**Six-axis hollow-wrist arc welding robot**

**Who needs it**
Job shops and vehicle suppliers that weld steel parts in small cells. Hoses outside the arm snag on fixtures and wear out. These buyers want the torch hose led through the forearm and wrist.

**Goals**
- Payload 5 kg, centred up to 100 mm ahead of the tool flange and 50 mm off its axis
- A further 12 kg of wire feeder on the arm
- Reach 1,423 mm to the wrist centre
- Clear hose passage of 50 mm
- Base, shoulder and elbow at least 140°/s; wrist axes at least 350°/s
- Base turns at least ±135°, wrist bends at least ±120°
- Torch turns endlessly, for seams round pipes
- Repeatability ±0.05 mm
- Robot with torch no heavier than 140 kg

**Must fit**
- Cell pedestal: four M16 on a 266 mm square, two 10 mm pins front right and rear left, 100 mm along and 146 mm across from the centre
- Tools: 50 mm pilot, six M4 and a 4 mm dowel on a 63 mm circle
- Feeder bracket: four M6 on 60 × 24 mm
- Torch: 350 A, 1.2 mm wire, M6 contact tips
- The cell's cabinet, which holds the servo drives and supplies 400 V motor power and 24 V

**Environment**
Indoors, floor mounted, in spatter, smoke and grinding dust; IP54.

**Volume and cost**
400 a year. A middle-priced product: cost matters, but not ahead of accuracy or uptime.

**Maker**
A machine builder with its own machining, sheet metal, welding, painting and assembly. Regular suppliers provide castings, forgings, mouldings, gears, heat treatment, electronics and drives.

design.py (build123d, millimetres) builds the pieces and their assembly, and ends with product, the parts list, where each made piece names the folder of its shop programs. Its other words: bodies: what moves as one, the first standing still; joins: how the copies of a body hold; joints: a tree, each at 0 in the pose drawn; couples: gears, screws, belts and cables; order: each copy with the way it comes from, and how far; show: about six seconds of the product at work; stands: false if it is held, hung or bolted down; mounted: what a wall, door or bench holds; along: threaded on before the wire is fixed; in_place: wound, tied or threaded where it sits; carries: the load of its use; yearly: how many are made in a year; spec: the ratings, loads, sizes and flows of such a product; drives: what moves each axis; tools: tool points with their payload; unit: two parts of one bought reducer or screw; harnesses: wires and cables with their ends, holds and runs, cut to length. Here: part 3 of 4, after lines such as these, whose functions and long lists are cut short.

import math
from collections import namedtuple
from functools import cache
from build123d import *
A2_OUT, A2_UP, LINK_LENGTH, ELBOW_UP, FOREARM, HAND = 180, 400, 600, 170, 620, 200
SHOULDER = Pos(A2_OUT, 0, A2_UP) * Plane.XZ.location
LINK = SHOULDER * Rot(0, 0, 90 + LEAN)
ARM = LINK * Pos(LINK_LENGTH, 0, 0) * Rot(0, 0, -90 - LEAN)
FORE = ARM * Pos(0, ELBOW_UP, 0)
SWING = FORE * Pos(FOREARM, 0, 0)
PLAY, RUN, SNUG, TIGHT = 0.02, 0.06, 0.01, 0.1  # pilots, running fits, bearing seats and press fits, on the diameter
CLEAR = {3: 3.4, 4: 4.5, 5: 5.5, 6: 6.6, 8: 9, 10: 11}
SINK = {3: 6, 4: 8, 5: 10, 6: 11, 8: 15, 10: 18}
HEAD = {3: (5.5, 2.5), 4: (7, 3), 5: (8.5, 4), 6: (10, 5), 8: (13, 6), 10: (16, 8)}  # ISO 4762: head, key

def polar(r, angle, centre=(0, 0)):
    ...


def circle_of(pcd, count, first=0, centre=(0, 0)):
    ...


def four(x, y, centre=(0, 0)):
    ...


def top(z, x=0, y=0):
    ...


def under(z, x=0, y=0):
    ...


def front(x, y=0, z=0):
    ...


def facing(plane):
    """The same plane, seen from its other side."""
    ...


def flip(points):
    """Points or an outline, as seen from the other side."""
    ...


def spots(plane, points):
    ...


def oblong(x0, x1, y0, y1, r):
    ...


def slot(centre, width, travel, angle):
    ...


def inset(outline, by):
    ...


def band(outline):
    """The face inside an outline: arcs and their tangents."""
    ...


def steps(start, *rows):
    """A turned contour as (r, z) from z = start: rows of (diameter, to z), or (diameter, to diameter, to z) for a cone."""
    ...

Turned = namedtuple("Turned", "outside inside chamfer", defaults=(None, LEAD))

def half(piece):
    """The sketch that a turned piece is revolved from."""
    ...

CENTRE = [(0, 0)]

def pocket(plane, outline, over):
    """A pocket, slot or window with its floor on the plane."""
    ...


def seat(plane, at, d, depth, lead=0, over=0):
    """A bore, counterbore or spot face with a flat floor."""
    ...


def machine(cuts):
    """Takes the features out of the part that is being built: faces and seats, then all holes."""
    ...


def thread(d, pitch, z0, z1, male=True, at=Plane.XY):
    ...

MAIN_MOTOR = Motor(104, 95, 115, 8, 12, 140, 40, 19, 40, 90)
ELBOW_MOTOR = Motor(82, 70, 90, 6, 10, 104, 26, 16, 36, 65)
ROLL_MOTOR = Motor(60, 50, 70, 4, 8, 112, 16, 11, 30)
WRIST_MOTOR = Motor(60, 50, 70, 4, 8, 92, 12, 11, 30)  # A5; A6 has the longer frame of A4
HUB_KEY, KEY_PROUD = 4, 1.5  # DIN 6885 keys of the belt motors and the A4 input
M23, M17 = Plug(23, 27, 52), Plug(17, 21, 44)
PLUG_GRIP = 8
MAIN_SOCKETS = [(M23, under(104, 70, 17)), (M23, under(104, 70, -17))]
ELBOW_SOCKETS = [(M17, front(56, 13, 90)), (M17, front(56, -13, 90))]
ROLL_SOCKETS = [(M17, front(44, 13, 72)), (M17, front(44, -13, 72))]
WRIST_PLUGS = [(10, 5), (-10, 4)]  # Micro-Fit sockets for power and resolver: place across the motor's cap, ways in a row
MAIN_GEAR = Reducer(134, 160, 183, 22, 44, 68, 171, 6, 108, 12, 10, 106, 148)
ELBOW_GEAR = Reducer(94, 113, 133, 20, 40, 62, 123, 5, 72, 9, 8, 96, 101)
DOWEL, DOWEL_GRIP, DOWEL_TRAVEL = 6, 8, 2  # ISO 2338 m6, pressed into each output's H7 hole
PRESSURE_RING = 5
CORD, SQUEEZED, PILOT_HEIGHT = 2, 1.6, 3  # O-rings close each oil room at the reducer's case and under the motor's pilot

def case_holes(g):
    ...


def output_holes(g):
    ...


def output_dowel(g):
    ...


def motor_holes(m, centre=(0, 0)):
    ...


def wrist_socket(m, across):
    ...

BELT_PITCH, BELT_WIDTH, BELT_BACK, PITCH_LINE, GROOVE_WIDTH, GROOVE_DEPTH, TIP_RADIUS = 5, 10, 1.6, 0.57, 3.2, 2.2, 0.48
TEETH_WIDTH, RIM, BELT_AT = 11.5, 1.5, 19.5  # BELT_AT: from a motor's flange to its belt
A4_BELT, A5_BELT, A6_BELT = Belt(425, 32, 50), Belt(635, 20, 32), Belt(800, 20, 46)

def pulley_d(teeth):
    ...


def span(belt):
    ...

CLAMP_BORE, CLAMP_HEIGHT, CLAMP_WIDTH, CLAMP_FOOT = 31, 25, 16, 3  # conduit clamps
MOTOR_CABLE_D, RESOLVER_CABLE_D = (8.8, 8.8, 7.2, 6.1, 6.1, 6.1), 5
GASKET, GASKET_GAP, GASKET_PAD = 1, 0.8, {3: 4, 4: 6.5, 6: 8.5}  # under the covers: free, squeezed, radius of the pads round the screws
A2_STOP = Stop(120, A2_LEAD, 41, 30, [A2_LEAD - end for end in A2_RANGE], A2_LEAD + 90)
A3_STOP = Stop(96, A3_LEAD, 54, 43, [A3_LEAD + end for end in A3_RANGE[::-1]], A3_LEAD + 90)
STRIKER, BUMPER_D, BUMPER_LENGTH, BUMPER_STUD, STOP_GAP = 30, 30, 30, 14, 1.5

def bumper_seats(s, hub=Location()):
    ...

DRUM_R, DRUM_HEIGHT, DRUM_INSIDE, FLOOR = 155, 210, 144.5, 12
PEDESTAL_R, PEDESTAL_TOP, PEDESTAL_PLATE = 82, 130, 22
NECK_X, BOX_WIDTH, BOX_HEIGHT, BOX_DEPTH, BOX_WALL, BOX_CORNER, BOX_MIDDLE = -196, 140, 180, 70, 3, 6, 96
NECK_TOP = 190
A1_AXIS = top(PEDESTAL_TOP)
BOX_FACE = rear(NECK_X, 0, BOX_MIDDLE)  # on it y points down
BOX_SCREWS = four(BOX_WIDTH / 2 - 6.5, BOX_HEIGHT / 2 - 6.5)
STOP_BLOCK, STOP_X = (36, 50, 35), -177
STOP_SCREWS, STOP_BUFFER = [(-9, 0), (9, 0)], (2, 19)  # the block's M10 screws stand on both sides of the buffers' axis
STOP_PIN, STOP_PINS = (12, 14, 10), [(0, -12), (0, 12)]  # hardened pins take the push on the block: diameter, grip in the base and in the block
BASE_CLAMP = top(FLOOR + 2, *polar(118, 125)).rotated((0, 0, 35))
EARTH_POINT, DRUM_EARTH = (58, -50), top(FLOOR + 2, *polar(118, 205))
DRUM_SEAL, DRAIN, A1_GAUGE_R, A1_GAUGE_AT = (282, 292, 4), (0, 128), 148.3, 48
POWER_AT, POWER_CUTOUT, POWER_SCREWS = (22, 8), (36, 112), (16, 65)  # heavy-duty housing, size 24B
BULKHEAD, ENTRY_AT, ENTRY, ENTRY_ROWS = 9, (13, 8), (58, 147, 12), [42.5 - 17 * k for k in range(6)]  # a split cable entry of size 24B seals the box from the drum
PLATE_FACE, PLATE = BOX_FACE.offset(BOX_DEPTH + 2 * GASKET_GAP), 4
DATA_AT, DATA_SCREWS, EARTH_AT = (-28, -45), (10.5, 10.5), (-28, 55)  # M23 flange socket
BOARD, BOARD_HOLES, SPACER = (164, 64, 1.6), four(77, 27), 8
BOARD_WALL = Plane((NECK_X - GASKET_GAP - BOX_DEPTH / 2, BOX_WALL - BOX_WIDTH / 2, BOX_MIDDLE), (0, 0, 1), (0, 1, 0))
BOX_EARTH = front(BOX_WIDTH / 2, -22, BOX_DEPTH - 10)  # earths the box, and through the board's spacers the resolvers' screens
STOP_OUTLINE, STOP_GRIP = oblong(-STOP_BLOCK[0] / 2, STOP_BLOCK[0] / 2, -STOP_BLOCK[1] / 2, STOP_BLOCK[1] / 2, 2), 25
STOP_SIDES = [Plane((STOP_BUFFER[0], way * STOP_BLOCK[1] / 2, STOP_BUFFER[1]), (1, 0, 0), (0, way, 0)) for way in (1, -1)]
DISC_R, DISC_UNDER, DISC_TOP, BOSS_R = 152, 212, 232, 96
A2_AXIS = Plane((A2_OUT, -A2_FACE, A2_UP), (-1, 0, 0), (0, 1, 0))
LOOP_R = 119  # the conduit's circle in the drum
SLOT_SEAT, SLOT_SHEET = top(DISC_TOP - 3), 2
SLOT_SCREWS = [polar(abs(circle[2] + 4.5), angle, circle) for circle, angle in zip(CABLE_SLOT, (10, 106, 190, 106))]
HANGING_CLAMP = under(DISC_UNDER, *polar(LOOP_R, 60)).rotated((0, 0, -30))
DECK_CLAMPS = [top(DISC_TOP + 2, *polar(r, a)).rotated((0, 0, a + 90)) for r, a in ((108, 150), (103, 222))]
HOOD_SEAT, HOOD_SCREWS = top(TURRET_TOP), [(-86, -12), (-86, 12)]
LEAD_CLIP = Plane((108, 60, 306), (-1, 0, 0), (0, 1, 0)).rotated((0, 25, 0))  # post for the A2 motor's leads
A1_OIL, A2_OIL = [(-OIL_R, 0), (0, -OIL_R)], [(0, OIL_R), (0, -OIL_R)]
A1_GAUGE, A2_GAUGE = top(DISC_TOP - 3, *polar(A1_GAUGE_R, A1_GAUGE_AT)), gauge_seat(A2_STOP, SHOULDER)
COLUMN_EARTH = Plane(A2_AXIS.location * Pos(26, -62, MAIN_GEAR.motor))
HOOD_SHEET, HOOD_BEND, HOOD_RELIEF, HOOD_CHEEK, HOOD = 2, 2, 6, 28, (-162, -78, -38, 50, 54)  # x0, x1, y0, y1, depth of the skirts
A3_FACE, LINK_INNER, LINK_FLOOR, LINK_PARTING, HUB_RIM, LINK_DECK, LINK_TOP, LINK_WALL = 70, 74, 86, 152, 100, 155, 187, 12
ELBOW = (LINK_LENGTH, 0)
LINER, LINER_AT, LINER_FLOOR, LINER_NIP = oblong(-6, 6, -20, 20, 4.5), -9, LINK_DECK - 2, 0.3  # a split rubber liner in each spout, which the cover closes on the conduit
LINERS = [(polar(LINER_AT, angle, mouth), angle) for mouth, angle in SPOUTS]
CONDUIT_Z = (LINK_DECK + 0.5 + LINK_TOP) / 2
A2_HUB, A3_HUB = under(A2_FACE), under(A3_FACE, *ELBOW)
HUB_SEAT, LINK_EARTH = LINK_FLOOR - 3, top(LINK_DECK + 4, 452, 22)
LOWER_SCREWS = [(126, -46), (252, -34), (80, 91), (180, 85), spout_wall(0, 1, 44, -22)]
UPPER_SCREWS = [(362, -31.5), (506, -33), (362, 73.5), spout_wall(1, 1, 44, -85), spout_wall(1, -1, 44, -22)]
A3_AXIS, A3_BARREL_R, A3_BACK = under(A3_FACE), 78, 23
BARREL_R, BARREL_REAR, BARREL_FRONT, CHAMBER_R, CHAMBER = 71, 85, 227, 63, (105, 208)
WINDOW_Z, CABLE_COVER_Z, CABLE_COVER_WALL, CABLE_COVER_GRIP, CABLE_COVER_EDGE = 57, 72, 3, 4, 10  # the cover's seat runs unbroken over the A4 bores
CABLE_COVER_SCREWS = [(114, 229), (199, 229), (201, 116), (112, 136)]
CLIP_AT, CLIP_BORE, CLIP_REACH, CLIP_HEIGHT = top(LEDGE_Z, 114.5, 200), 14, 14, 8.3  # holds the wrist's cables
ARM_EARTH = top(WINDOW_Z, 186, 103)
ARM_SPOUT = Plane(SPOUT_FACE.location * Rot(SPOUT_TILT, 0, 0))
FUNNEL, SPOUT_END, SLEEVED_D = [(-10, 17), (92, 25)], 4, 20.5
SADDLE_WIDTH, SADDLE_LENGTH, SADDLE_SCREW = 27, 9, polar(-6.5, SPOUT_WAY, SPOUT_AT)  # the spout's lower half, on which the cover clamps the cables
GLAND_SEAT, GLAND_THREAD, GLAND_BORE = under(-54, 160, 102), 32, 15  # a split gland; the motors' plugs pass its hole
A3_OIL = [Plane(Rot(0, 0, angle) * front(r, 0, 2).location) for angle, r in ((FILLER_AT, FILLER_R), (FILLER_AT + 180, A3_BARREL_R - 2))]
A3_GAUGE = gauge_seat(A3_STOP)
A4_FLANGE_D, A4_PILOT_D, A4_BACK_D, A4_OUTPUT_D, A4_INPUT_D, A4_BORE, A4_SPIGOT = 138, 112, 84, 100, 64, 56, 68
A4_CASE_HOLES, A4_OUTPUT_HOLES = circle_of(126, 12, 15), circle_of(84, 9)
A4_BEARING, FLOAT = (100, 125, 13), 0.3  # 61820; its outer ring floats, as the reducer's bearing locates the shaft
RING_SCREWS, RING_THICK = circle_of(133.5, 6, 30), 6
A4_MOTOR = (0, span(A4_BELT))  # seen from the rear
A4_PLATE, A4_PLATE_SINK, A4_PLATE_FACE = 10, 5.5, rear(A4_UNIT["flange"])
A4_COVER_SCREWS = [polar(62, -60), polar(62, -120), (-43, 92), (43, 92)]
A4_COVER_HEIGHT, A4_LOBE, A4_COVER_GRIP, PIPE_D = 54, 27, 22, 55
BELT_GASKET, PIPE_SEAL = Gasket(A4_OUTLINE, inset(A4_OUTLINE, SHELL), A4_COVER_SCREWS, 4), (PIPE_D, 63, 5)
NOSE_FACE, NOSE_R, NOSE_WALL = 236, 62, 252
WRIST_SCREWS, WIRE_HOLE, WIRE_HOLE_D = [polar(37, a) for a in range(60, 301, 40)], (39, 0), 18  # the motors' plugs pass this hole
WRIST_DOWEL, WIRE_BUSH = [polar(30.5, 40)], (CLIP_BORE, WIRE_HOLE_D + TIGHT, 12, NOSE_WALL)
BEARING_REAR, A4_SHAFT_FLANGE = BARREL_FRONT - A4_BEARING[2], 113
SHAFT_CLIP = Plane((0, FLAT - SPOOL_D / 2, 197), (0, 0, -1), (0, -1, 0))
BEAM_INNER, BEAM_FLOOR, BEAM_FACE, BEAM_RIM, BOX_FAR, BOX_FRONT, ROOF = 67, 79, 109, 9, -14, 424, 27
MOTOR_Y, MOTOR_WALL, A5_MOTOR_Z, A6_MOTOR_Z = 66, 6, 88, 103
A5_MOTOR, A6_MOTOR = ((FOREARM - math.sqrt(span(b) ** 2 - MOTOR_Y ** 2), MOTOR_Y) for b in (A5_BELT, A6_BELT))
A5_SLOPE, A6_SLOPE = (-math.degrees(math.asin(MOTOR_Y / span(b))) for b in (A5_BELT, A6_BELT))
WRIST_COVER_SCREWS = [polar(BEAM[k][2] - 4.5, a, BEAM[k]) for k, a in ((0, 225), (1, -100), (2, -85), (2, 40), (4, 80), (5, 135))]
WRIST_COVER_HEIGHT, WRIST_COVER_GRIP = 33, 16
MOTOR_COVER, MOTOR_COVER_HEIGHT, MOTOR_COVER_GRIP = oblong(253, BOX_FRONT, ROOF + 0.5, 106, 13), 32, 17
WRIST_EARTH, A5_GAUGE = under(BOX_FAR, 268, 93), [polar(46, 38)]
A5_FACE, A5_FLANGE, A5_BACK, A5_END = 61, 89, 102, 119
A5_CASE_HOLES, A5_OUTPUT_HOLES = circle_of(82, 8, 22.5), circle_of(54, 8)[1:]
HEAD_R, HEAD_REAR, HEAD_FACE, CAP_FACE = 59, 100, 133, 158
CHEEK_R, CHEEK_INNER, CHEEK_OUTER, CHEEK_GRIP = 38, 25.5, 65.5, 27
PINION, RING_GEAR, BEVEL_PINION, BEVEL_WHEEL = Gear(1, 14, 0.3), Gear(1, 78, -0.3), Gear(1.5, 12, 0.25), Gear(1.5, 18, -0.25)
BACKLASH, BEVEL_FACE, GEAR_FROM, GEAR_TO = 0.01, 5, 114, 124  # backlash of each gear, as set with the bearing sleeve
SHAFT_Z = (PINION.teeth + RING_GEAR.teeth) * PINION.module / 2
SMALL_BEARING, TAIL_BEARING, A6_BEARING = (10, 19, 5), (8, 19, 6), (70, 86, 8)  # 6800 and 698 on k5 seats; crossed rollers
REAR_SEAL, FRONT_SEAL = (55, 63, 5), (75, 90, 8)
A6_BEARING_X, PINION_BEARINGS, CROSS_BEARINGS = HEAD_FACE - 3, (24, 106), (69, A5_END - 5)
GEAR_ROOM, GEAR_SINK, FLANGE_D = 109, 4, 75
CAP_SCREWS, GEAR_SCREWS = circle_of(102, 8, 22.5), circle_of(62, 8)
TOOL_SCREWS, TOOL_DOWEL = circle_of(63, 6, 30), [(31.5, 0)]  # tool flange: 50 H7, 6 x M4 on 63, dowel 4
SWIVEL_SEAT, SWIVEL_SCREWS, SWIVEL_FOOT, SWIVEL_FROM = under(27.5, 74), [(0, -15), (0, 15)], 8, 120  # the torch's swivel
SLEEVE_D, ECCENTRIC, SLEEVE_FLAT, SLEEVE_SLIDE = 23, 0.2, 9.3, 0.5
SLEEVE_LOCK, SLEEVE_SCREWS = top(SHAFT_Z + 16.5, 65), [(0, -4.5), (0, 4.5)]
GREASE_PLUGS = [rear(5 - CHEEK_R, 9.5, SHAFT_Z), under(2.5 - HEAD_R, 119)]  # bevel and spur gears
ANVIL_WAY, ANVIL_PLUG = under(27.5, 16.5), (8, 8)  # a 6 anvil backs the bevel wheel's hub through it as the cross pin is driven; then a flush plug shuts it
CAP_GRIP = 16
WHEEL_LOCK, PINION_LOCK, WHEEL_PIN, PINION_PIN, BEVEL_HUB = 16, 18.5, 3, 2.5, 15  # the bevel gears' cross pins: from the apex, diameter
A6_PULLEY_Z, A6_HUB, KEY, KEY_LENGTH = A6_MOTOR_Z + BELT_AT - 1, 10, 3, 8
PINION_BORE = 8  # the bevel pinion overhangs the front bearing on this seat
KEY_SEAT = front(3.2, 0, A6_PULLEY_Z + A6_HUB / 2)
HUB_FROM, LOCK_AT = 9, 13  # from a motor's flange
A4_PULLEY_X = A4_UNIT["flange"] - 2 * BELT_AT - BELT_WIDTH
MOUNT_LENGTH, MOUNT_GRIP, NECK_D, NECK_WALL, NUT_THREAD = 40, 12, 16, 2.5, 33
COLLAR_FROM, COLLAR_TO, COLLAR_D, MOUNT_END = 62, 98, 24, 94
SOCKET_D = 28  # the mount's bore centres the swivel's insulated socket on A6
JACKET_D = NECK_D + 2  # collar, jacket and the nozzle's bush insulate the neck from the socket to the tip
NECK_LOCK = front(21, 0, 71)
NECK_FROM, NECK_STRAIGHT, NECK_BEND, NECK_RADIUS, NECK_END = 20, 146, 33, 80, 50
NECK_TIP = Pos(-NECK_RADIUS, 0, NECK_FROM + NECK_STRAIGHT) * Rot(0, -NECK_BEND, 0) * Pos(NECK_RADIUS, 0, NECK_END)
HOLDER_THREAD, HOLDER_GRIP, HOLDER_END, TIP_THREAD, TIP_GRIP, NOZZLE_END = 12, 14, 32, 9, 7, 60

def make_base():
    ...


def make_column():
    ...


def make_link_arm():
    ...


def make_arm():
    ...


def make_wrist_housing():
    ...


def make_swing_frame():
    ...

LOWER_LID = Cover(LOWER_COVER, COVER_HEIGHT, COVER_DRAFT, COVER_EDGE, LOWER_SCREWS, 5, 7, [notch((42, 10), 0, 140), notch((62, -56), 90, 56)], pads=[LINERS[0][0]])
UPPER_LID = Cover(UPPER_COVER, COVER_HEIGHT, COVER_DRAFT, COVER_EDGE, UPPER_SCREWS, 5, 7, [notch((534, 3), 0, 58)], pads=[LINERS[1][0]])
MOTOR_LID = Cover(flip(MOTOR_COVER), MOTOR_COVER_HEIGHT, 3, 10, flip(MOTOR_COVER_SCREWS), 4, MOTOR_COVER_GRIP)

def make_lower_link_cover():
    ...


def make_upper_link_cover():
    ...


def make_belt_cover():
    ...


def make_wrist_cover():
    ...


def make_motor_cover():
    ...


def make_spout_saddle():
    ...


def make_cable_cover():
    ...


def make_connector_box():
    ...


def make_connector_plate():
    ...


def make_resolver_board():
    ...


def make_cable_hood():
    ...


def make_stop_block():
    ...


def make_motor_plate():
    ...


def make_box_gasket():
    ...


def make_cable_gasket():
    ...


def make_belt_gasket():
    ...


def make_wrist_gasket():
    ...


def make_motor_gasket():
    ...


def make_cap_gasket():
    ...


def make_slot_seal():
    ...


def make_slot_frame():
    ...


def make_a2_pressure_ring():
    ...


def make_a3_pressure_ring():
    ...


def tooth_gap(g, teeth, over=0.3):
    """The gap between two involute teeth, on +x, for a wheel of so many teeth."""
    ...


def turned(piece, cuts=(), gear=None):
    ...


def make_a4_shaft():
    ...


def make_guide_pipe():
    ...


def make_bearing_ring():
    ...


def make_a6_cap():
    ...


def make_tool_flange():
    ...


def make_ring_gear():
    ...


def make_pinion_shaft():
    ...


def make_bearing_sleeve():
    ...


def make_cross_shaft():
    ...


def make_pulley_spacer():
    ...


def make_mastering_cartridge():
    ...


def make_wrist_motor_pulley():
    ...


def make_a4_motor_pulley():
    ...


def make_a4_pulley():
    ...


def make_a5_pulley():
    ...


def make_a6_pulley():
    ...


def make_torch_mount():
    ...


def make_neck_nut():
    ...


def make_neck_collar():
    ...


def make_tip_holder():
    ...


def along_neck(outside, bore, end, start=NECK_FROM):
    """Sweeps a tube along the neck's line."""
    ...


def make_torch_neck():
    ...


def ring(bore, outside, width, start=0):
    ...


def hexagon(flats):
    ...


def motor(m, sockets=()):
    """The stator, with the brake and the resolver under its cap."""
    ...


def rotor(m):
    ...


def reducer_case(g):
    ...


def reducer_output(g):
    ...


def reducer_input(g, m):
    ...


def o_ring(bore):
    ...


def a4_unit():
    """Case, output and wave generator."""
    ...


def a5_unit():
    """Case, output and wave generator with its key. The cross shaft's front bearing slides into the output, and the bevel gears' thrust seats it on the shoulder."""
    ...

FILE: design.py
def bevel_gear(g, mate, bore, hub_end, end, first, pin, pin_at):
    """A straight bevel gear with its apex at the origin and its first gap at that angle; its soft hub is cross drilled."""
    cone, length = math.degrees(math.atan2(g.teeth, mate.teeth)), g.module * math.hypot(g.teeth, mate.teeth) / 2
    teeth, toe = g.teeth / math.cos(math.radians(cone)), 1 - BEVEL_FACE / length
    tip, root = (polar(g.module * (g.shift + h), -cone, polar(length, 90 - cone)) for h in (1, -1.35))
    heel = Rot(0, cone, 0) * Pos(-g.module * teeth / 2, 0, length) * tooth_gap(g, teeth)
    gap = Solid.make_loft([heel.outer_wire().transform_geometry(Matrix([[f, 0, 0, 0], [0, f, 0, 0], [0, 0, f, 0]])) for f in (toe - 0.15, 1.03)], True)
    with BuildPart() as p:
        revolve(half([(bore / 2, root[1] * toe), (root[0] * toe, root[1] * toe), (tip[0] * toe, tip[1] * toe), tip, root, (root[0], root[1] + 0.8), (BEVEL_HUB / 2, root[1] + 1), (BEVEL_HUB / 2, hub_end), (6, hub_end), (6, end), (bore / 2, end)]))
        with PolarLocations(0, g.teeth, first):
            add(gap, mode=Mode.SUBTRACT)
        machine([seat(front(BEVEL_HUB / 2, 0, pin_at), CENTRE, pin, BEVEL_HUB)])
    return p.part


def spring_pin(d):
    """A coiled pin, drawn solid"""
    return turned(Turned(steps(-7, (d + TIGHT, 7)), None, 0.3))


def belt(b):
    """The belt's back, as it lies on its pulleys; teeth left off"""
    wheels = [(0, 0, pulley_d(b.small) / 2), (span(b), 0, pulley_d(b.large) / 2)]
    with BuildPart() as p:
        extrude(band(inset(wheels, -BELT_BACK)) - band(wheels), BELT_WIDTH, (0, 0, 1))
    return p.part


def bearing(bore, outside, width):
    """Inner and outer ring."""
    split = round(bore + 0.32 * (outside - bore), 1)
    return ring(bore, split, width), ring(split + 0.1, outside, width)


@cache
def cap_screw(d, length):
    head, key = HEAD[d]
    with BuildPart() as p:
        revolve(half([(0, -length), (d / 2 - 0.4, -length), (d / 2, 0.4 - length), (d / 2, 0), (head / 2, 0), (head / 2, 0.9 * d), (0.45 * head, d), (0, d)]))
        extrude(top(d) * hexagon(key), 0.55 * d, (0, 0, -1), mode=Mode.SUBTRACT)
    return p.part


def set_screw(d, length):
    with BuildPart() as p:
        revolve(half([(0, -length), (0.38 * d, -length), (d / 2, 0.12 * d - length), (d / 2, 0), (0, 0)]))
        extrude(hexagon(d / 2), d / 2, (0, 0, -1), mode=Mode.SUBTRACT)
    return p.part


def hex_part(piece, flats, z0, z1):
    """A turned standard part with a hexagon on it."""
    with BuildPart() as p:
        extrude(top(z0) * (hexagon(flats) - band([(0, 0, 0.42 * flats)])), z1 - z0, (0, 0, 1))
        revolve(half(piece))
    return p.part


def parallel_key():
    with BuildPart() as p:
        extrude(band(slot((0, 0), KEY, KEY_LENGTH - KEY, 90)), KEY, (0, 0, 1))
    return p.part


def oil_plug():
    with BuildPart() as p:
        revolve(half(Turned(steps(-8, (10, 0), (14, 3)))))
        extrude(top(3) * hexagon(5), 5, (0, 0, -1), mode=Mode.SUBTRACT)
    return p.part


def round_plug(k):
    """z = 0 at the socket's mouth."""
    return turned(Turned(steps(-PLUG_GRIP, (k.d, 8), (k.d - 4, 11), (k.d - 2, k.length - 12), (k.d - 4, k.d - 6, k.length)), steps(-PLUG_GRIP, (k.thread, 0), (0, k.length))))


def conduit_clamp():
    with BuildPart() as p:
        extrude(front(-CLAMP_WIDTH / 2) * (band([(-7, 1, 1), (7, 1, 1), (0, CLAMP_HEIGHT, CLAMP_BORE / 2 + 3)]) - band([(0, CLAMP_HEIGHT, CLAMP_BORE / 2)])), CLAMP_WIDTH, (1, 0, 0))
        machine([seat(top(CLAMP_FOOT), CENTRE, SINK[5], 0, over=60), seat(top(CLAMP_FOOT), CENTRE, CLEAR[5], CLAMP_FOOT)])
    return p.part


def cable_clip():
    loop = (CLIP_REACH, CLIP_HEIGHT)
    with BuildPart() as p:
        extrude(Plane.XZ * (band([(*loop, CLIP_BORE / 2 + 1.2)]) + band(oblong(-4.5, CLIP_REACH, 0, 2, 0.5)) - band([(*loop, CLIP_BORE / 2)])), 5, both=True)
        machine([seat(top(2), CENTRE, CLEAR[4], 2)])
    return p.part


def pipe_seal():
    """Its lip is drawn free; the guide pipe spreads it."""
    bore, outside, width = PIPE_SEAL
    return turned(Turned(steps(0, (outside, width)), steps(0, (bore + 2, bore - 1, width - 2), (bore - 1, width - 1), (bore - 1, bore + 1, width)), 0))


def spout_liner():
    with BuildPart() as p:
        extrude(top(LINER_FLOOR) * band(LINER), LINK_TOP - LINER_FLOOR + LINER_NIP, (0, 0, 1))
        machine([seat(front(10, 0, CONDUIT_Z), CENTRE, CLAMP_BORE, 20)])
    return p.part


def cable_entry():
    """A split frame whose rubber inserts close on the motor cables and the resolver cables."""
    with BuildPart() as p:
        with BuildSketch():
            RectangleRounded(*ENTRY[:2], 4)
            with Locations(*four(*POWER_SCREWS)):
                Circle(CLEAR[4] / 2, mode=Mode.SUBTRACT)
            for y, motor_cable in zip(ENTRY_ROWS, MOTOR_CABLE_D):
                for x, d in ((9, motor_cable), (-9, RESOLVER_CABLE_D)):
                    with Locations((x, y)):
                        Circle(d / 2, mode=Mode.SUBTRACT)
        extrude(amount=ENTRY[2])
    return p.part


def drum_seal():
    """Its lip bears up against the column's disc."""
    inner, outer, lip = DRUM_SEAL[0] / 2, DRUM_SEAL[1] / 2, DISC_UNDER - DRUM_HEIGHT + 0.3
    with BuildPart() as p:
        revolve(half([(inner, -DRUM_SEAL[2]), (outer, -DRUM_SEAL[2]), (outer, 0), (inner + 2, 0), (outer - 0.4, lip), (outer - 1.4, lip), (inner, 0)]))
    return p.part


def torch_swivel():
    """The body with its foot, and the socket that turns with the neck; they pass current, gas and wire over the endless A6."""
    x, z, plug = SWIVEL_SEAT.origin.X, SWIVEL_SEAT.origin.Z, HAND + NECK_FROM
    with BuildPart() as body:
        add(front(0) * turned(Turned(steps(SWIVEL_FROM, (32, 190)), steps(SWIVEL_FROM, (1.6, SWIVEL_FROM + 3), (8, 150), (22 + RUN, 160), (26 + RUN, 180), (22 + RUN, 190)), 0),
                              [seat(under(SWIVEL_FROM), circle_of(5.4, 4), 2, 3)]))
        extrude(top(13) * band(oblong(x - 10, SWIVEL_FROM + 24, -8, 8, 2)), 9, (0, 0, 1))
        extrude(top(z) * band(oblong(x - 11, x + 11, -22, 22, 4)), SWIVEL_FOOT, (0, 0, -1))
        machine([seat(SWIVEL_SEAT.offset(SWIVEL_FOOT), SWIVEL_SCREWS, CLEAR[4], SWIVEL_FOOT)])
    socket = Turned(steps(150 + RUN, (22, 160 + RUN), (26, 180 - RUN), (22, 191), (SOCKET_D - PLAY, plug + 13), (SOCKET_D - PLAY, SOCKET_D - 2, plug + 14)),
                    steps(150 + RUN, (11, plug - 3), (2, plug), (NECK_D - TIGHT, plug + 12), (NECK_D - TIGHT, NECK_D + 1.5, plug + 14)), 0)
    return body.part, turned(socket, [seat(top(plug), circle_of(7.6, 4), 2.6, 3)])


def motor_socket():
    wide, long = POWER_CUTOUT
    with BuildPart() as p:
        extrude(band(oblong(-21.5, 21.5, -70, 70, 4)), 4, (0, 0, 1))
        extrude(band(oblong(-21, 21, -60, 60, 5)), 22, (0, 0, 1))
        extrude(band(oblong(1 - wide / 2, wide / 2 - 1, 2 - long / 2, long / 2 - 2, 3)), 12, (0, 0, -1))
        machine([pocket(top(8), oblong(-17.5, 17.5, -56, 56, 3), 15), seat(top(4), four(*POWER_SCREWS), CLEAR[4], 4)])
        with BuildSketch(top(8)), GridLocations(7, 10, 4, 10):
            Circle(1.25)
        extrude(amount=10)
    return p.part


def data_socket():
    with BuildPart() as p:
        extrude(band(oblong(-14, 14, -14, 14, 3)), 3, (0, 0, 1))
        revolve(half(Turned(steps(-10, (19.6, 1), (23, 20)), steps(-10, (0, 8), (19, 20)))))
        machine([seat(top(3), four(*DATA_SCREWS), CLEAR[3], 3)])
    return p.part


# ================================================================ places in the product
WORLD, TURNED_OVER = Location(), Rot(180, 0, 0)
J1, J2, J3 = A1_AXIS.location, A2_AXIS.location, ARM * A3_AXIS.location
J2_OUT, J3_OUT = LINK * A2_HUB.location, LINK * A3_HUB.location
J4, J6, TOOL = FORE * front(0).location, SWING * front(0).location, SWING * front(HAND).location
M1, M2, M3 = J1 * Pos(0, 0, MAIN_GEAR.motor) * Rot(0, 0, 90), J2 * Pos(0, 0, MAIN_GEAR.motor), J3 * Pos(0, 0, ELBOW_GEAR.motor)
A4_BACK = FORE * A4_PLATE_FACE.location
M4 = A4_BACK * Pos(*A4_MOTOR) * Rot(0, 180, 0)
M5, M6 = FORE * under(A5_MOTOR_Z, *A5_MOTOR).location, FORE * under(A6_MOTOR_Z, *A6_MOTOR).location
PINION_AXIS = SWING * front(0, 0, SHAFT_Z).location * Rot(0, 0, 90)
PANEL, BLOCK = PLATE_FACE.offset(PLATE), Pos(STOP_X, 0, NECK_TOP)
BOARD_PLACE, ENTRY_PLACE = BOARD_WALL.offset(SPACER).location, BOX_FACE.location * Pos(*ENTRY_AT)
ON_GASKET, IN_GAP = Pos(0, 0, GASKET_GAP), Pos(0, 0, -(GASKET_GAP + GASKET) / 2)
BOX_PLACE, CABLE_LID_PLACE, BELT_LID_PLACE = BOX_FACE.location * ON_GASKET, ARM * ON_GASKET, A4_BACK * Pos(0, 0, A4_PLATE) * ON_GASKET
WRIST_LID_PLACE, MOTOR_LID_PLACE = FORE * Pos(0, 0, BEAM_FACE) * ON_GASKET, FORE * under(BOX_FAR).location * ON_GASKET


def on(frame, plane, points=CENTRE):
    return [frame * place for place in spots(plane, points)]


BUMPERS = [place.location for place in bumper_seats(A2_STOP, SHOULDER) + bumper_seats(A3_STOP, ARM)] + [BLOCK * side.location for side in STOP_SIDES]
CLAMPS = [c.location for c in (BASE_CLAMP, HANGING_CLAMP, *DECK_CLAMPS)]
OIL_PLUGS = [*spots(A1_AXIS.offset(MAIN_GEAR.motor), A1_OIL), *spots(A2_AXIS.offset(MAIN_GEAR.motor), A2_OIL), *(ARM * p.location for p in A3_OIL), *(SWING * p.location for p in GREASE_PLUGS)]
CLIPS = [ARM * CLIP_AT.location, J4 * SHAFT_CLIP.location, LEAD_CLIP.location]
SPOUT_LINERS = [LINK * Pos(*centre) * Rot(0, 0, angle) for centre, angle in LINERS]
OUTPUT_DOWELS = [place * Pos(*output_dowel(g)[0], -DOWEL_GRIP) for place, g in ((J1, MAIN_GEAR), (J2_OUT, MAIN_GEAR), (J3_OUT, ELBOW_GEAR))]
BONDS = [DRUM_EARTH.location, COLUMN_EARTH.location, LINK * LINK_EARTH.location, ARM * ARM_EARTH.location, FORE * WRIST_EARTH.location]
BOX_BOND = BOX_PLACE * facing(BOX_EARTH.offset(-BOX_WALL)).location
SET_LENGTH, UNDER_PILOT = 6, Pos(0, 0, -PILOT_HEIGHT - SQUEEZED / 2)
PULLEY_LOCKS = [m * TURNED_OVER * front(WRIST_MOTOR.shaft / 2 + KEY_PROUD + SET_LENGTH, 0, LOCK_AT).location for m in (M4, M5, M6)]
LOCKS = [*PULLEY_LOCKS, J4 * front(A4_INPUT_D / 2 + KEY_PROUD + SET_LENGTH, 0, A4_PULLEY_X + LOCK_AT).location,
         *on(SWING, top(SHAFT_Z + SLEEVE_FLAT + SET_LENGTH, SLEEVE_LOCK.origin.X), SLEEVE_SCREWS)]
SLOT_WASHER = (4.3, 9, 0.8)  # ISO 7089, 300 HV: they bridge the slots under the belt motors' screws
SLOT_WASHERS = {axis: on(place, under(-wall), motor_holes(m))
                for axis, place, wall, m in (("A4", M4, A4_PLATE, ROLL_MOTOR), ("A5", M5, MOTOR_WALL, WRIST_MOTOR), ("A6", M6, MOTOR_WALL, ROLL_MOTOR))}


def lifted(places, by):
    return [place * Pos(0, 0, by) for place in places]


# What the cap screws fasten: thread, length, places. All are class 12.9 and go in with threadlocker, as the set screws do.
FASTENED = {
    "A1 case": (6, 35, on(J1, under(MAIN_GEAR.z0), case_holes(MAIN_GEAR))),
    "A2 case": (6, 35, on(J2, under(MAIN_GEAR.z0), case_holes(MAIN_GEAR))),
    "A3 case": (5, 30, on(J3, under(ELBOW_GEAR.z0), case_holes(ELBOW_GEAR))),
    "A1 output": (10, 35, on(J1, under(-PEDESTAL_PLATE), output_holes(MAIN_GEAR))),
    "A2 output": (10, 40, on(LINK, top(HUB_SEAT + PRESSURE_RING), output_holes(MAIN_GEAR))),
    "A3 output": (8, 30, on(LINK, top(HUB_SEAT + PRESSURE_RING, *ELBOW), output_holes(ELBOW_GEAR))),
    "A1 motor": (8, 25, on(M1, top(MAIN_MOTOR.flange), motor_holes(MAIN_MOTOR))),
    "A2 motor": (8, 25, on(M2, top(MAIN_MOTOR.flange), motor_holes(MAIN_MOTOR))),
    "A3 motor": (6, 20, on(M3, top(ELBOW_MOTOR.flange), motor_holes(ELBOW_MOTOR))),
    "A4 motor": (4, 16, lifted(SLOT_WASHERS["A4"], SLOT_WASHER[2])),
    "A5 motor": (4, 12, lifted(SLOT_WASHERS["A5"], SLOT_WASHER[2])),
    "A6 motor": (4, 12, lifted(SLOT_WASHERS["A6"], SLOT_WASHER[2])),
    "stop block": (10, 40, on(BLOCK, top(STOP_GRIP), STOP_SCREWS)),
    "clamps": (5, 10, lifted(CLAMPS, CLAMP_FOOT)),
    "slot frame": (3, 10, spots(SLOT_SEAT.offset(2 * SLOT_SHEET), SLOT_SCREWS)),
    "hood": (5, 10, spots(HOOD_SEAT.offset(HOOD_SHEET), HOOD_SCREWS)),
    "bonds": (5, 10, lifted(BONDS, 1)),
    "box": (6, 85, spots(PANEL, BOX_SCREWS)),
    "cable entry": (4, 20, spots(BOX_FACE.offset(ENTRY[2]), four(*POWER_SCREWS, ENTRY_AT))),
    "board": (3, 6, on(BOARD_PLACE, top(BOARD[2]), BOARD_HOLES)),
    "motor socket": (4, 8, spots(PANEL.offset(4), four(*POWER_SCREWS, POWER_AT))),
    "data socket": (3, 6, spots(PANEL.offset(3), four(*DATA_SCREWS, DATA_AT))),
    "earth stud": (8, 25, spots(facing(PLATE_FACE), flip([EARTH_AT]))),
    "earth": (6, 10, spots(BOX_FACE, [EARTH_POINT])),
    "box earth": (4, 6, lifted([BOX_BOND], 1)),
    "lower cover": (5, 16, on(LINK, top(LINK_TOP + LOWER_LID.grip), LOWER_SCREWS)),
    "upper cover": (5, 16, on(LINK, top(LINK_TOP + UPPER_LID.grip), UPPER_SCREWS)),
    "cable cover": (4, 12, on(CABLE_LID_PLACE, top(WINDOW_Z + CABLE_COVER_GRIP), CABLE_COVER_SCREWS)),
    "saddle": (4, 12, on(CABLE_LID_PLACE, top(WINDOW_Z + CABLE_COVER_GRIP), [SADDLE_SCREW])),
    "arm clip": (4, 8, lifted(CLIPS[:1], 2)),
    "shaft clip": (4, 6, lifted(CLIPS[1:2], 2)),
    "lead clip": (4, 8, lifted(CLIPS[2:], 2)),
    "A4 case": (5, 35, on(A4_BACK, top(A4_PLATE - A4_PLATE_SINK), A4_CASE_HOLES)),
    "A4 output": (5, 16, on(J4, top(A4_SHAFT_FLANGE), A4_OUTPUT_HOLES)),
    "belt cover": (4, 30, on(BELT_LID_PLACE, top(A4_COVER_GRIP), A4_COVER_SCREWS)),
    "bearing ring": (3, 10, on(J4, top(BARREL_FRONT + RING_THICK / 2), RING_SCREWS)),
    "wrist": (6, 30, on(J4, top(NOSE_WALL), WRIST_SCREWS)),
    "A5 case": (4, 20, on(SWING, top(A5_FLANGE), A5_CASE_HOLES)),
    "A5 output": (5, 35, on(SWING, under(A5_FACE - CHEEK_GRIP), A5_OUTPUT_HOLES)),
    "wrist cover": (4, 25, on(WRIST_LID_PLACE, top(WRIST_COVER_GRIP), WRIST_COVER_SCREWS)),
    "motor cover": (4, 25, on(MOTOR_LID_PLACE, top(MOTOR_COVER_GRIP), MOTOR_LID.screws)),
    "A6 pulley": (4, 8, on(SWING, top(A6_PULLEY_Z + A6_HUB + 1))),
    "A6 cap": (4, 25, on(J6, top(HEAD_FACE + CAP_GRIP), CAP_SCREWS)),
    "ring gear": (3, 20, on(J6, under(GEAR_FROM + GEAR_SINK), GEAR_SCREWS)),
    "swivel": (4, 16, on(SWING, SWIVEL_SEAT.offset(SWIVEL_FOOT), SWIVEL_SCREWS)),
    "torch": (4, 20, on(TOOL, top(MOUNT_GRIP), TOOL_SCREWS))}


def screws(*size):
    return [place * cap_screw(*size) for *kind, places in FASTENED.values() if tuple(kind) == size for place in places]


if __name__ == "__main__":
    main_case, main_output, main_input = reducer_case(MAIN_GEAR), reducer_output(MAIN_GEAR), reducer_input(MAIN_GEAR, MAIN_MOTOR)
    main_motor, main_rotor, main_ring = motor(MAIN_MOTOR, MAIN_SOCKETS), rotor(MAIN_MOTOR), o_ring(MAIN_GEAR.ring)
    roll_rotor, wrist_pulley, box_gasket = rotor(ROLL_MOTOR), make_wrist_motor_pulley(), make_box_gasket()
    a4_case, a4_output, a4_generator = a4_unit()
    a5_case, a5_output, a5_generator = a5_unit()
    swivel_body, swivel_socket = torch_swivel()
    a4_rings, a6_rings, small_rings, tail_rings = bearing(*A4_BEARING), bearing(*A6_BEARING), bearing(*SMALL_BEARING), bearing(*TAIL_BEARING)
    small_bearings = [SWING * Pos(0, 0, z) for z in CROSS_BEARINGS] + [PINION_AXIS * Pos(0, 0, PINION_BEARINGS[1])]
    bumper = turned(Turned(steps(-BUMPER_STUD, (8, 0), (BUMPER_D, BUMPER_LENGTH))))
    small_dowel, output_pin = turned(Turned(steps(0, (4, 10)), None, 0.3)), turned(Turned(steps(0, (DOWEL, 2 * DOWEL_GRIP))))
    stop_pin = turned(Turned(steps(0, (STOP_PIN[0], sum(STOP_PIN[1:])))))
    spacer = hex_part(Turned(steps(-BOX_WALL, (3, 0), (5.4, SPACER)), steps(-BOX_WALL, (0, 2), (3, SPACER)), 0), 5.5, 0, SPACER)
    gland = hex_part(Turned(steps(-10, (GLAND_THREAD, 0), (34, 16), (34, 24, 22)), steps(-10, (26, GLAND_BORE, 0), (GLAND_BORE, 22))), 36, 0, 12)
    nozzle = turned(Turned(steps(-8, (JACKET_D + 2, 36), (JACKET_D + 2, 13, NOZZLE_END)), steps(-8, (JACKET_D, 3), (14, 15), (15, 36), (15, 10.5, NOZZLE_END)), 0.3))
    contact_tip = turned(Turned(steps(HOLDER_END - TIP_GRIP, (6, HOLDER_END), (8, NOZZLE_END - 8), (8, 4, NOZZLE_END - 1)), steps(HOLDER_END - TIP_GRIP, (1.3, NOZZLE_END - 1)), 0))
    clamp, clip, liner, plug, cartridge = conduit_clamp(), cable_clip(), spout_liner(), oil_plug(), make_mastering_cartridge()
    m23_plug, m17_plug, lock, slot_washer = round_plug(M23), round_plug(M17), set_screw(4, SET_LENGTH), ring(*SLOT_WASHER)
    assembly = Compound(children=[
        WORLD * make_base(),  # Base-1
        Pos(0, 0, DRUM_HEIGHT) * drum_seal(),  # Drum seal-1
        ENTRY_PLACE * cable_entry(),  # Cable entry-1
        BOX_PLACE * make_connector_box(),  # Connector box-1
        *[place * IN_GAP * box_gasket for place in (BOX_PLACE, PLATE_FACE.location)],  # Box gasket
        PLATE_FACE.location * make_connector_plate(),  # Connector plate-1
        PANEL.location * Pos(*POWER_AT) * motor_socket(),  # Motor socket-1
        PANEL.location * Pos(*DATA_AT) * data_socket(),  # Data socket-1
        PANEL.location * Pos(*EARTH_AT) * hex_part(Turned(steps(0, (12, 6.8)), steps(0, (8, 6.8)), 0), 13, 0, 6.8),  # Earth nut-1
        BOARD_PLACE * make_resolver_board(),  # Resolver board-1
        *[place * spacer for place in spots(BOARD_WALL, BOARD_HOLES)],  # Board spacer
        BLOCK * make_stop_block(),  # Stop block-1
        *[place * Pos(0, 0, -STOP_PIN[1]) * stop_pin for place in on(BLOCK, top(0), STOP_PINS)],  # Stop pin
        *[place * bumper for place in BUMPERS],  # End buffer
        *[place * clamp for place in CLAMPS],  # Conduit clamp
        WORLD * make_column(),  # Column-1
        HOOD_SEAT.location * make_cable_hood(),  # Cable hood-1
        SLOT_SEAT.location * make_slot_seal(),  # Slot seal-1
        SLOT_SEAT.offset(SLOT_SHEET).location * make_slot_frame(),  # Slot frame-1
        *[place * main_case for place in (J1, J2)],  # Main reducer case
        *[place * main_output for place in (J1, J2_OUT)],  # Main reducer output
        *[place * Pos(0, 0, -MAIN_GEAR.motor) * main_input for place in (M1, M2)],  # Main reducer input
        *[place * Pos(0, 0, MAIN_GEAR.length - 0.7) * main_ring for place in (J1, J2)],  # Main O-ring
        *[place * UNDER_PILOT * o_ring(MAIN_MOTOR.ring) for place in (M1, M2)],  # Main pilot O-ring
        *[place * main_motor for place in (M1, M2)],  # Main motor
        *[place * main_rotor for place in (M1, M2)],  # Main rotor
        *[place * mouth.location * m23_plug for place in (M1, M2) for _, mouth in MAIN_SOCKETS],  # M23 plug
        *[place * plug for place in OIL_PLUGS],  # Oil plug
        *[place * cartridge for place in (A1_GAUGE.location, A2_GAUGE.location, ARM * A3_GAUGE.location)],  # Mastering cartridge
        LINK * make_link_arm(),  # Link arm-1
        LINK * Pos(0, 0, LINK_TOP) * make_lower_link_cover(),  # Lower link cover-1
        LINK * Pos(0, 0, LINK_TOP) * make_upper_link_cover(),  # Upper link cover-1
        *[place * liner for place in SPOUT_LINERS],  # Spout liner
        LINK * Pos(0, 0, HUB_SEAT) * make_a2_pressure_ring(),  # A2 pressure ring-1
        LINK * Pos(*ELBOW, HUB_SEAT) * make_a3_pressure_ring(),  # A3 pressure ring-1
        *[place * output_pin for place in OUTPUT_DOWELS],  # Output dowel
        ARM * make_arm(),  # Arm-1
        CABLE_LID_PLACE * make_cable_cover(),  # Cable cover-1
        CABLE_LID_PLACE * make_spout_saddle(),  # Spout saddle-1
        CABLE_LID_PLACE * Pos(0, 0, WINDOW_Z) * IN_GAP * make_cable_gasket(),  # Cable gasket-1
        *[place * clip for place in CLIPS],  # Cable clip
        ARM * GLAND_SEAT.location * gland,  # Cable gland-1
        J3 * reducer_case(ELBOW_GEAR),  # A3 reducer case-1
        J3_OUT * reducer_output(ELBOW_GEAR),  # A3 reducer output-1
        J3 * reducer_input(ELBOW_GEAR, ELBOW_MOTOR),  # A3 reducer input-1
        J3 * Pos(0, 0, ELBOW_GEAR.length - 0.7) * o_ring(ELBOW_GEAR.ring),  # A3 O-ring-1
        M3 * UNDER_PILOT * o_ring(ELBOW_MOTOR.ring),  # A3 pilot O-ring-1
        M3 * motor(ELBOW_MOTOR, ELBOW_SOCKETS),  # A3 motor-1
        M3 * rotor(ELBOW_MOTOR),  # A3 rotor-1
        *[place * mouth.location * m17_plug for place, sockets in ((M3, ELBOW_SOCKETS), (M4, ROLL_SOCKETS)) for _, mouth in sockets],  # M17 plug
        J4 * a4_case,  # A4 reducer case-1
        J4 * a4_output,  # A4 reducer output-1
        J4 * a4_generator,  # A4 wave generator-1
        J4 * make_a4_shaft(),  # A4 shaft-1
        J4 * make_guide_pipe(),  # Guide pipe-1
        J4 * Pos(0, 0, BEARING_REAR) * a4_rings[0],  # A4 bearing inner ring-1
        J4 * Pos(0, 0, BEARING_REAR) * a4_rings[1],  # A4 bearing outer ring-1
        J4 * Pos(0, 0, BARREL_FRONT) * make_bearing_ring(),  # Bearing retainer-1
        A4_BACK * make_motor_plate(),  # Motor plate-1
        BELT_LID_PLACE * make_belt_cover(),  # Belt cover-1
        BELT_LID_PLACE * IN_GAP * make_belt_gasket(),  # Belt gasket-1
        BELT_LID_PLACE * Pos(0, 0, A4_COVER_HEIGHT - PIPE_SEAL[2]) * pipe_seal(),  # Pipe seal-1
        M4 * motor(ROLL_MOTOR, ROLL_SOCKETS),  # A4 motor-1
        M4 * roll_rotor,  # A4 rotor-1
        M4 * TURNED_OVER * make_a4_motor_pulley(),  # A4 motor pulley-1
        J4 * Pos(0, 0, A4_PULLEY_X) * make_a4_pulley(),  # A4 pulley-1
        A4_BACK * Pos(*A4_MOTOR, BELT_AT) * Rot(0, 0, -90) * belt(A4_BELT),  # A4 belt-1
        FORE * make_wrist_housing(),  # Wrist housing-1
        J4 * Pos(*WIRE_HOLE) * ring(*WIRE_BUSH),  # Wire bush-1
        WRIST_LID_PLACE * IN_GAP * make_wrist_gasket(),  # Wrist gasket-1
        WRIST_LID_PLACE * make_wrist_cover(),  # Wrist cover-1
        MOTOR_LID_PLACE * make_motor_cover(),  # Motor cover-1
        MOTOR_LID_PLACE * IN_GAP * make_motor_gasket(),  # Motor gasket-1
        M5 * motor(WRIST_MOTOR),  # Wrist motor-1
        M5 * rotor(WRIST_MOTOR),  # Wrist rotor-1
        M6 * motor(ROLL_MOTOR),  # A6 motor-1
        M6 * roll_rotor,  # A6 rotor-1
        *[place * TURNED_OVER * wrist_pulley for place in (M5, M6)],  # Wrist motor pulley
        FORE * Pos(*A5_MOTOR, A5_MOTOR_Z + BELT_AT) * Rot(0, 0, A5_SLOPE) * belt(A5_BELT),  # A5 belt-1
        FORE * Pos(*A6_MOTOR, A6_MOTOR_Z + BELT_AT) * Rot(0, 0, A6_SLOPE) * belt(A6_BELT),  # A6 belt-1
        SWING * a5_case,  # A5 reducer case-1
        SWING * a5_output,  # A5 reducer output-1
        SWING * a5_generator,  # A5 wave generator-1
        SWING * under(A5_MOTOR_Z + WRIST_MOTOR.reach + RIM).location * make_a5_pulley(),  # A5 pulley-1
        SWING * under(A6_MOTOR_Z + WRIST_MOTOR.reach + RIM).location * make_a6_pulley(),  # A6 pulley-1
        SWING * make_cross_shaft(),  # Cross shaft-1
        SWING * make_pulley_spacer(),  # Pulley spacer-1

        SWING * KEY_SEAT.location * parallel_key(),  # Parallel key-1
        SWING * Pos(0, 0, A6_PULLEY_Z + A6_HUB) * ring(4.3, 15, 1),  # End washer-1
        *[place * small_rings[0] for place in small_bearings],  # Small bearing inner ring
        *[place * small_rings[1] for place in small_bearings],  # Small bearing outer ring
        PINION_AXIS * Pos(0, 0, PINION_BEARINGS[0]) * tail_rings[0],  # Tail bearing inner ring-1
        PINION_AXIS * Pos(0, 0, PINION_BEARINGS[0]) * tail_rings[1],  # Tail bearing outer ring-1
        SWING * Pos(0, 0, SHAFT_Z) * bevel_gear(BEVEL_PINION, BEVEL_WHEEL, PINION_BORE, 22.5, CROSS_BEARINGS[0] - SHAFT_Z, 180 / BEVEL_PINION.teeth, PINION_PIN, PINION_LOCK),  # Bevel pinion-1
        PINION_AXIS * bevel_gear(BEVEL_WHEEL, BEVEL_PINION, 8, 20, PINION_BEARINGS[0], 0, WHEEL_PIN, WHEEL_LOCK),  # Bevel wheel-1
        SWING * make_swing_frame(),  # Swing frame-1
        PINION_AXIS * make_pinion_shaft(),  # Pinion shaft-1
        PINION_AXIS * make_bearing_sleeve(),  # Bearing sleeve-1
        J6 * make_ring_gear(),  # Ring gear-1
        J6 * Pos(0, 0, A6_BEARING_X) * a6_rings[0],  # A6 bearing inner ring-1
        J6 * Pos(0, 0, A6_BEARING_X) * a6_rings[1],  # A6 bearing outer ring-1
        J6 * Pos(0, 0, GEAR_ROOM - REAR_SEAL[2]) * ring(*REAR_SEAL),  # Rear shaft seal-1
        J6 * Pos(0, 0, CAP_FACE - FRONT_SEAL[2]) * ring(*FRONT_SEAL),  # Front shaft seal-1
        J6 * make_a6_cap(),  # A6 cap-1
        J6 * Pos(0, 0, HEAD_FACE) * ON_GASKET * IN_GAP * make_cap_gasket(),  # Cap gasket-1
        J6 * make_tool_flange(),  # Tool flange-1
        *[place * Pos(0, 0, -6) * small_dowel for place in (TOOL * Pos(*TOOL_DOWEL[0]), J4 * Pos(*WRIST_DOWEL[0], NOSE_FACE))],  # Flange dowel
        SWING * swivel_body,  # Swivel body-1
        J6 * swivel_socket,  # Swivel socket-1
        TOOL * along_neck(4, 1.6, NECK_END + HOLDER_END - TIP_GRIP),  # Neck liner-1
        TOOL * make_torch_mount(),  # Torch mount-1
        TOOL * make_neck_collar(),  # Neck collar-1
        TOOL * make_neck_nut(),  # Neck nut-1
        TOOL * make_torch_neck(),  # Torch neck-1
        TOOL * along_neck(JACKET_D, NECK_D, NECK_END, COLLAR_TO),  # Neck jacket-1
        TOOL * NECK_TIP * make_tip_holder(),  # Tip holder-1
        TOOL * NECK_TIP * contact_tip,  # Contact tip-1
        TOOL * NECK_TIP * nozzle,  # Gas nozzle-1
        *[place * lock for place in LOCKS],  # Set screw M4x6
        PINION_AXIS * front(0, 0, WHEEL_LOCK).location * spring_pin(WHEEL_PIN),  # Wheel pin-1
        SWING * ANVIL_WAY.location * set_screw(*ANVIL_PLUG),  # Anvil plug-1
        SWING * front(0, 0, SHAFT_Z + PINION_LOCK).location * spring_pin(PINION_PIN),  # Pinion pin-1
        TOOL * NECK_LOCK.location * set_screw(4, 10),  # Set screw M4x10-1
        *[place * slot_washer for places in SLOT_WASHERS.values() for place in places],  # Slot washer
        *screws(3, 6),  # Screw M3x6
        *screws(3, 10),  # Screw M3x10
        *screws(3, 20),  # Screw M3x20
        *screws(4, 6),  # Screw M4x6
        *screws(4, 8),  # Screw M4x8
        *screws(4, 12),  # Screw M4x12
        *screws(4, 16),  # Screw M4x16
        *screws(4, 20),  # Screw M4x20
        *screws(4, 25),  # Screw M4x25
        *screws(4, 30),  # Screw M4x30
        *screws(5, 10),  # Screw M5x10
        *screws(5, 16),  # Screw M5x16
        *screws(5, 30),  # Screw M5x30
        *screws(5, 35),  # Screw M5x35
        *screws(6, 10),  # Screw M6x10
        *screws(6, 20),  # Screw M6x20
        *screws(6, 30),  # Screw M6x30
        *screws(6, 35),  # Screw M6x35
        *screws(6, 85),  # Screw M6x85
        *screws(8, 25),  # Screw M8x25
        *screws(8, 30),  # Screw M8x30
        *screws(10, 35),  # Screw M10x35
        *screws(10, 40),  # Screw M10x40
    ])


# ================================================================ the product
def xyz(place, *point):
    return [round(v, 3) for v in (place * Pos(*point or (0, 0, 0))).position]


def way(place, *direction):
    return [round(v, 5) for v in (place * Pos(*direction or (0, 0, 1))).position - place.position]


def bolts(*what):
    """The copies' names of the cap screws that fasten these things."""
    names, count = {}, {}
    for thing, (d, length, places) in FASTENED.items():
        first = count.get((d, length), 0)
        count[d, length] = first + len(places)
        names[thing] = [f"Screw M{d}x{length}-{first + k + 1}" for k in range(len(places))]
    return [name for thing in what for name in names[thing]]


def copies(piece, *numbers):
    return [f"{piece}-{n}" for n in numbers]


def washers(axis):
    """The copies' names of the washers under the screws of this axis's motor."""
    axes = [name for name, places in SLOT_WASHERS.items() for _ in places]
    return [f"Slot washer-{n}" for n, name in enumerate(axes, 1) if name == axis]


def put(names, place=WORLD, direction=(0, 0, 1), travel=60):
    return {"put": [names] if isinstance(names, str) else names, "from": way(place, *direction), "travel": travel}


def bolt(thing, *which, travel=None):
    """The step that drives a thing's screws, or some of them."""
    _, length, places = FASTENED[thing]
    which = which or range(len(places))
    return put([bolts(thing)[k] for k in which], places[which[0]], travel=travel or length + 12)


def made(folder, material, finish, planned=()):
    return {"folder": folder, "material": material, "finish": finish, **({"threads": planned} if planned else {})}


def bought(name, finish, grams, material="steel", threaded=()):
    return {"bought": name, "finish": finish, "material": material, "grams": grams, **({"threads": threaded} if threaded else {})}


def hinge(name, parent, child, place, travel=None, drawn=0, direction=(0, 0, 1)):
    return {"name": name, "type": "hinge", "on": parent, "moves": child, "at": xyz(place), "axis": way(place, *direction), **({"range": [v - drawn for v in travel]} if travel else {})}


def socket_threads(sockets):
    return [t for plug, mouth in sockets for t in thread(plug.thread, 1, 0, -PLUG_GRIP - 1, at=mouth)]


def small_bearing(n):
    return [f"Small bearing inner ring-{n}", f"Small bearing outer ring-{n}"]


def each(piece, places, *numbers, travel=20):
    """A step for each of these copies, along its own axis."""
    return [put(f"{piece}-{n}", places[n - 1], travel=travel) for n in numbers]


# The cabinet holds the fuses, the stop circuit and the servo drives, which guard the motors by their current; the windings' temperature sensors are left off
# Rails, all from the cabinet:
#   six drive outputs, 400 V three-phase: A1 and A2 4.5 A, A3 2.5 A, A4 and A6 1.2 A, A5 0.7 A, from the motor socket to each motor
#   24 V for the brakes, 0.3 to 0.8 A each, in the same cables; their screens are clamped at the cable entry and at the motors
#   24 V 0.4 A for the resolver board, from the data socket; its J1 to J6 excite and read the resolvers of A1 to A6, and earth their screens
#   earth from the panel's stud to the socket, the base, and through a bonding wire to column, link arm, arm and wrist
MOTOR_CABLES = [("1.0", 4.5, 0.8), ("1.0", 4.5, 0.8), ("0.5", 2.5, 0.6), ("0.25", 1.2, 0.4), ("0.25", 0.7, 0.3), ("0.25", 1.2, 0.4)]  # mm2, phase and brake amps
RESOLVER_CORES = [("EXC{b}_P", "white"), ("EXC{b}_N", "brown"), ("SIN{n}_P", "green"), ("SIN{n}_N", "yellow"), ("COS{n}_P", "grey"), ("COS{n}_N", "pink")]  # three twisted pairs
WRIST_PINS = (1, 2, 6, 8, 5, 10)  # empty cavities and the earth part the phases from the brake


def motor_cores(n):
    _, phase, brake = MOTOR_CABLES[n - 1]
    return enumerate(((f"U{n}", "black", phase), (f"V{n}", "brown", phase), (f"W{n}", "grey", phase), ("PE", "green-yellow", 0), (f"BRAKE{n}", "red", brake), ("BRAKE_0V", "blue", brake)), 1)


def at(place, *point, along=(0, 0, 1), **more):
    return {"at": xyz(place, *point), "along": way(place, *Vector(along).normalized()), **more}


def end(copy, by, place, *point, out=(0, 0, 1), row=(1, 0, 0), **more):
    return {"on": copy, "by": by, "at": xyz(place, *point), "out": way(place, *out), "row": way(place, *row), **more}


def motor_ends():
    """Power (m) and resolver (e) plugs at each motor."""
    ends = {}
    for n, (copy, place, sockets, first) in enumerate((("Main motor-1", M1, MAIN_SOCKETS, 1), ("Main motor-2", M2, MAIN_SOCKETS, 3), ("A3 motor-1", M3, ELBOW_SOCKETS, 1), ("A4 motor-1", M4, ROLL_SOCKETS, 3)), 1):
        for k, (plug, mouth) in enumerate(sockets):
            ends["me"[k] + str(n)] = end(copy, f"M{plug.thread} {(6, 9)[k]}", place * mouth.location, 0, 0, plug.length, drawn=f"M{plug.thread} plug-{first + k}", keyed="numbered sleeves and lengths",
                                         after="@arm" if n > 2 else f"M23 plug-{first}")
    for n, copy, place, m in ((5, "Wrist motor-1", M5, WRIST_MOTOR), (6, "A6 motor-1", M6, ROLL_MOTOR)):
        for k, (across, ways) in enumerate(WRIST_PLUGS):
            ends["me"[k] + str(n)] = end(copy, f"Micro-Fit 2x{ways}", place * wrist_socket(m, across).location, keyed="numbered sleeves and lengths", after=f"A{n} belt-1")
    return ends


def path(place, *points):
    return [xyz(place, *p) for p in points]


def in_link(*points):
    return [xyz(LINK, x, y, CONDUIT_Z) for x, y in points]


def around(place, *points):
    return [xyz(place, *polar(r, angle), z) for r, angle, z in points]


# The set is finished and tested on the bench. It is clamped in the open base, and led on through each link as that is fitted.
CABLE_SET = {
    "name": "Cable set", "after": bolts("bonds")[0],
    "ends": {**motor_ends(),
             **{f"r{n}": {"board": "Resolver board-1", "ref": f"J{n}", "keyed": "numbered sleeves and lengths", "after": "@box"} for n in range(1, 7)},
             **{f"j{n}": at(ENTRY_PLACE, 9, y, ENTRY[2] + 2, by="strip") for n, y in enumerate(ENTRY_ROWS, 1)},
             **{f"x{n}": end("Motor socket-1", "spring", PANEL.location, POWER_AT[0], POWER_AT[1] + y, -12, out=(0, 0, -1), pitch=4.5) for n, y in enumerate(ENTRY_ROWS, 1)},
             **{f"g{n}": end(screw, "ring M5", place, out=out, row=(0, 0, 1), after={3: "@link arm", 4: "@arm"}.get(n, screw))
                for n, (screw, place, out) in enumerate(zip(bolts("bonds"), BONDS, ((0, 1, 0), (1, 0, 0), (0, 1, 0), (0, 1, 0), (0, 1, 0))), 1)}},
    "holds": {**{f"c{n}": at(place, 0, 0, CLAMP_HEIGHT, along=(1, 0, 0), by=f"Conduit clamp-{n}", after="@column" if n == 2 else bolts("clamps")[n - 1]) for n, place in enumerate(CLAMPS, 1)},
              **{f"p{n}": at(place, CLIP_REACH, 0, CLIP_HEIGHT, along=(0, 1, 0), by=f"Cable clip-{n}", after="@arm") for n, place in enumerate(CLIPS, 1)},
              **{f"s{n}": at(place, 0, 0, CONDUIT_Z, along=(1, 0, 0), by=f"Spout liner-{n}", after="@link arm") for n, place in enumerate(SPOUT_LINERS, 1)},
              **{f"{k}{n}": at(ENTRY_PLACE, x, y, ENTRY[2] / 2, by="Cable entry-1", after="Cable entry-1") for n, y in enumerate(ENTRY_ROWS, 1) for k, x in (("k", 9), ("l", -9))},
              "neck": at(WORLD, -104, 62, 44, along=(2, 2.4, -0.5)),
              "column": at(WORLD, *polar(LOOP_R, 72), 190, along=(-1, 0.32, 0.25)),
              "spout": at(CABLE_LID_PLACE * ARM_SPOUT.location, 0, 0, SPOUT_END, by="Spout saddle-1", after="Cable cover-1"),
              "gland": at(ARM * GLAND_SEAT.location, 0, 0, 10, by="Cable gland-1", after="@arm"),
              "nose": at(J4, *WIRE_HOLE, NOSE_WALL + 6, by="Wire bush-1", after="Wire bush-1")},
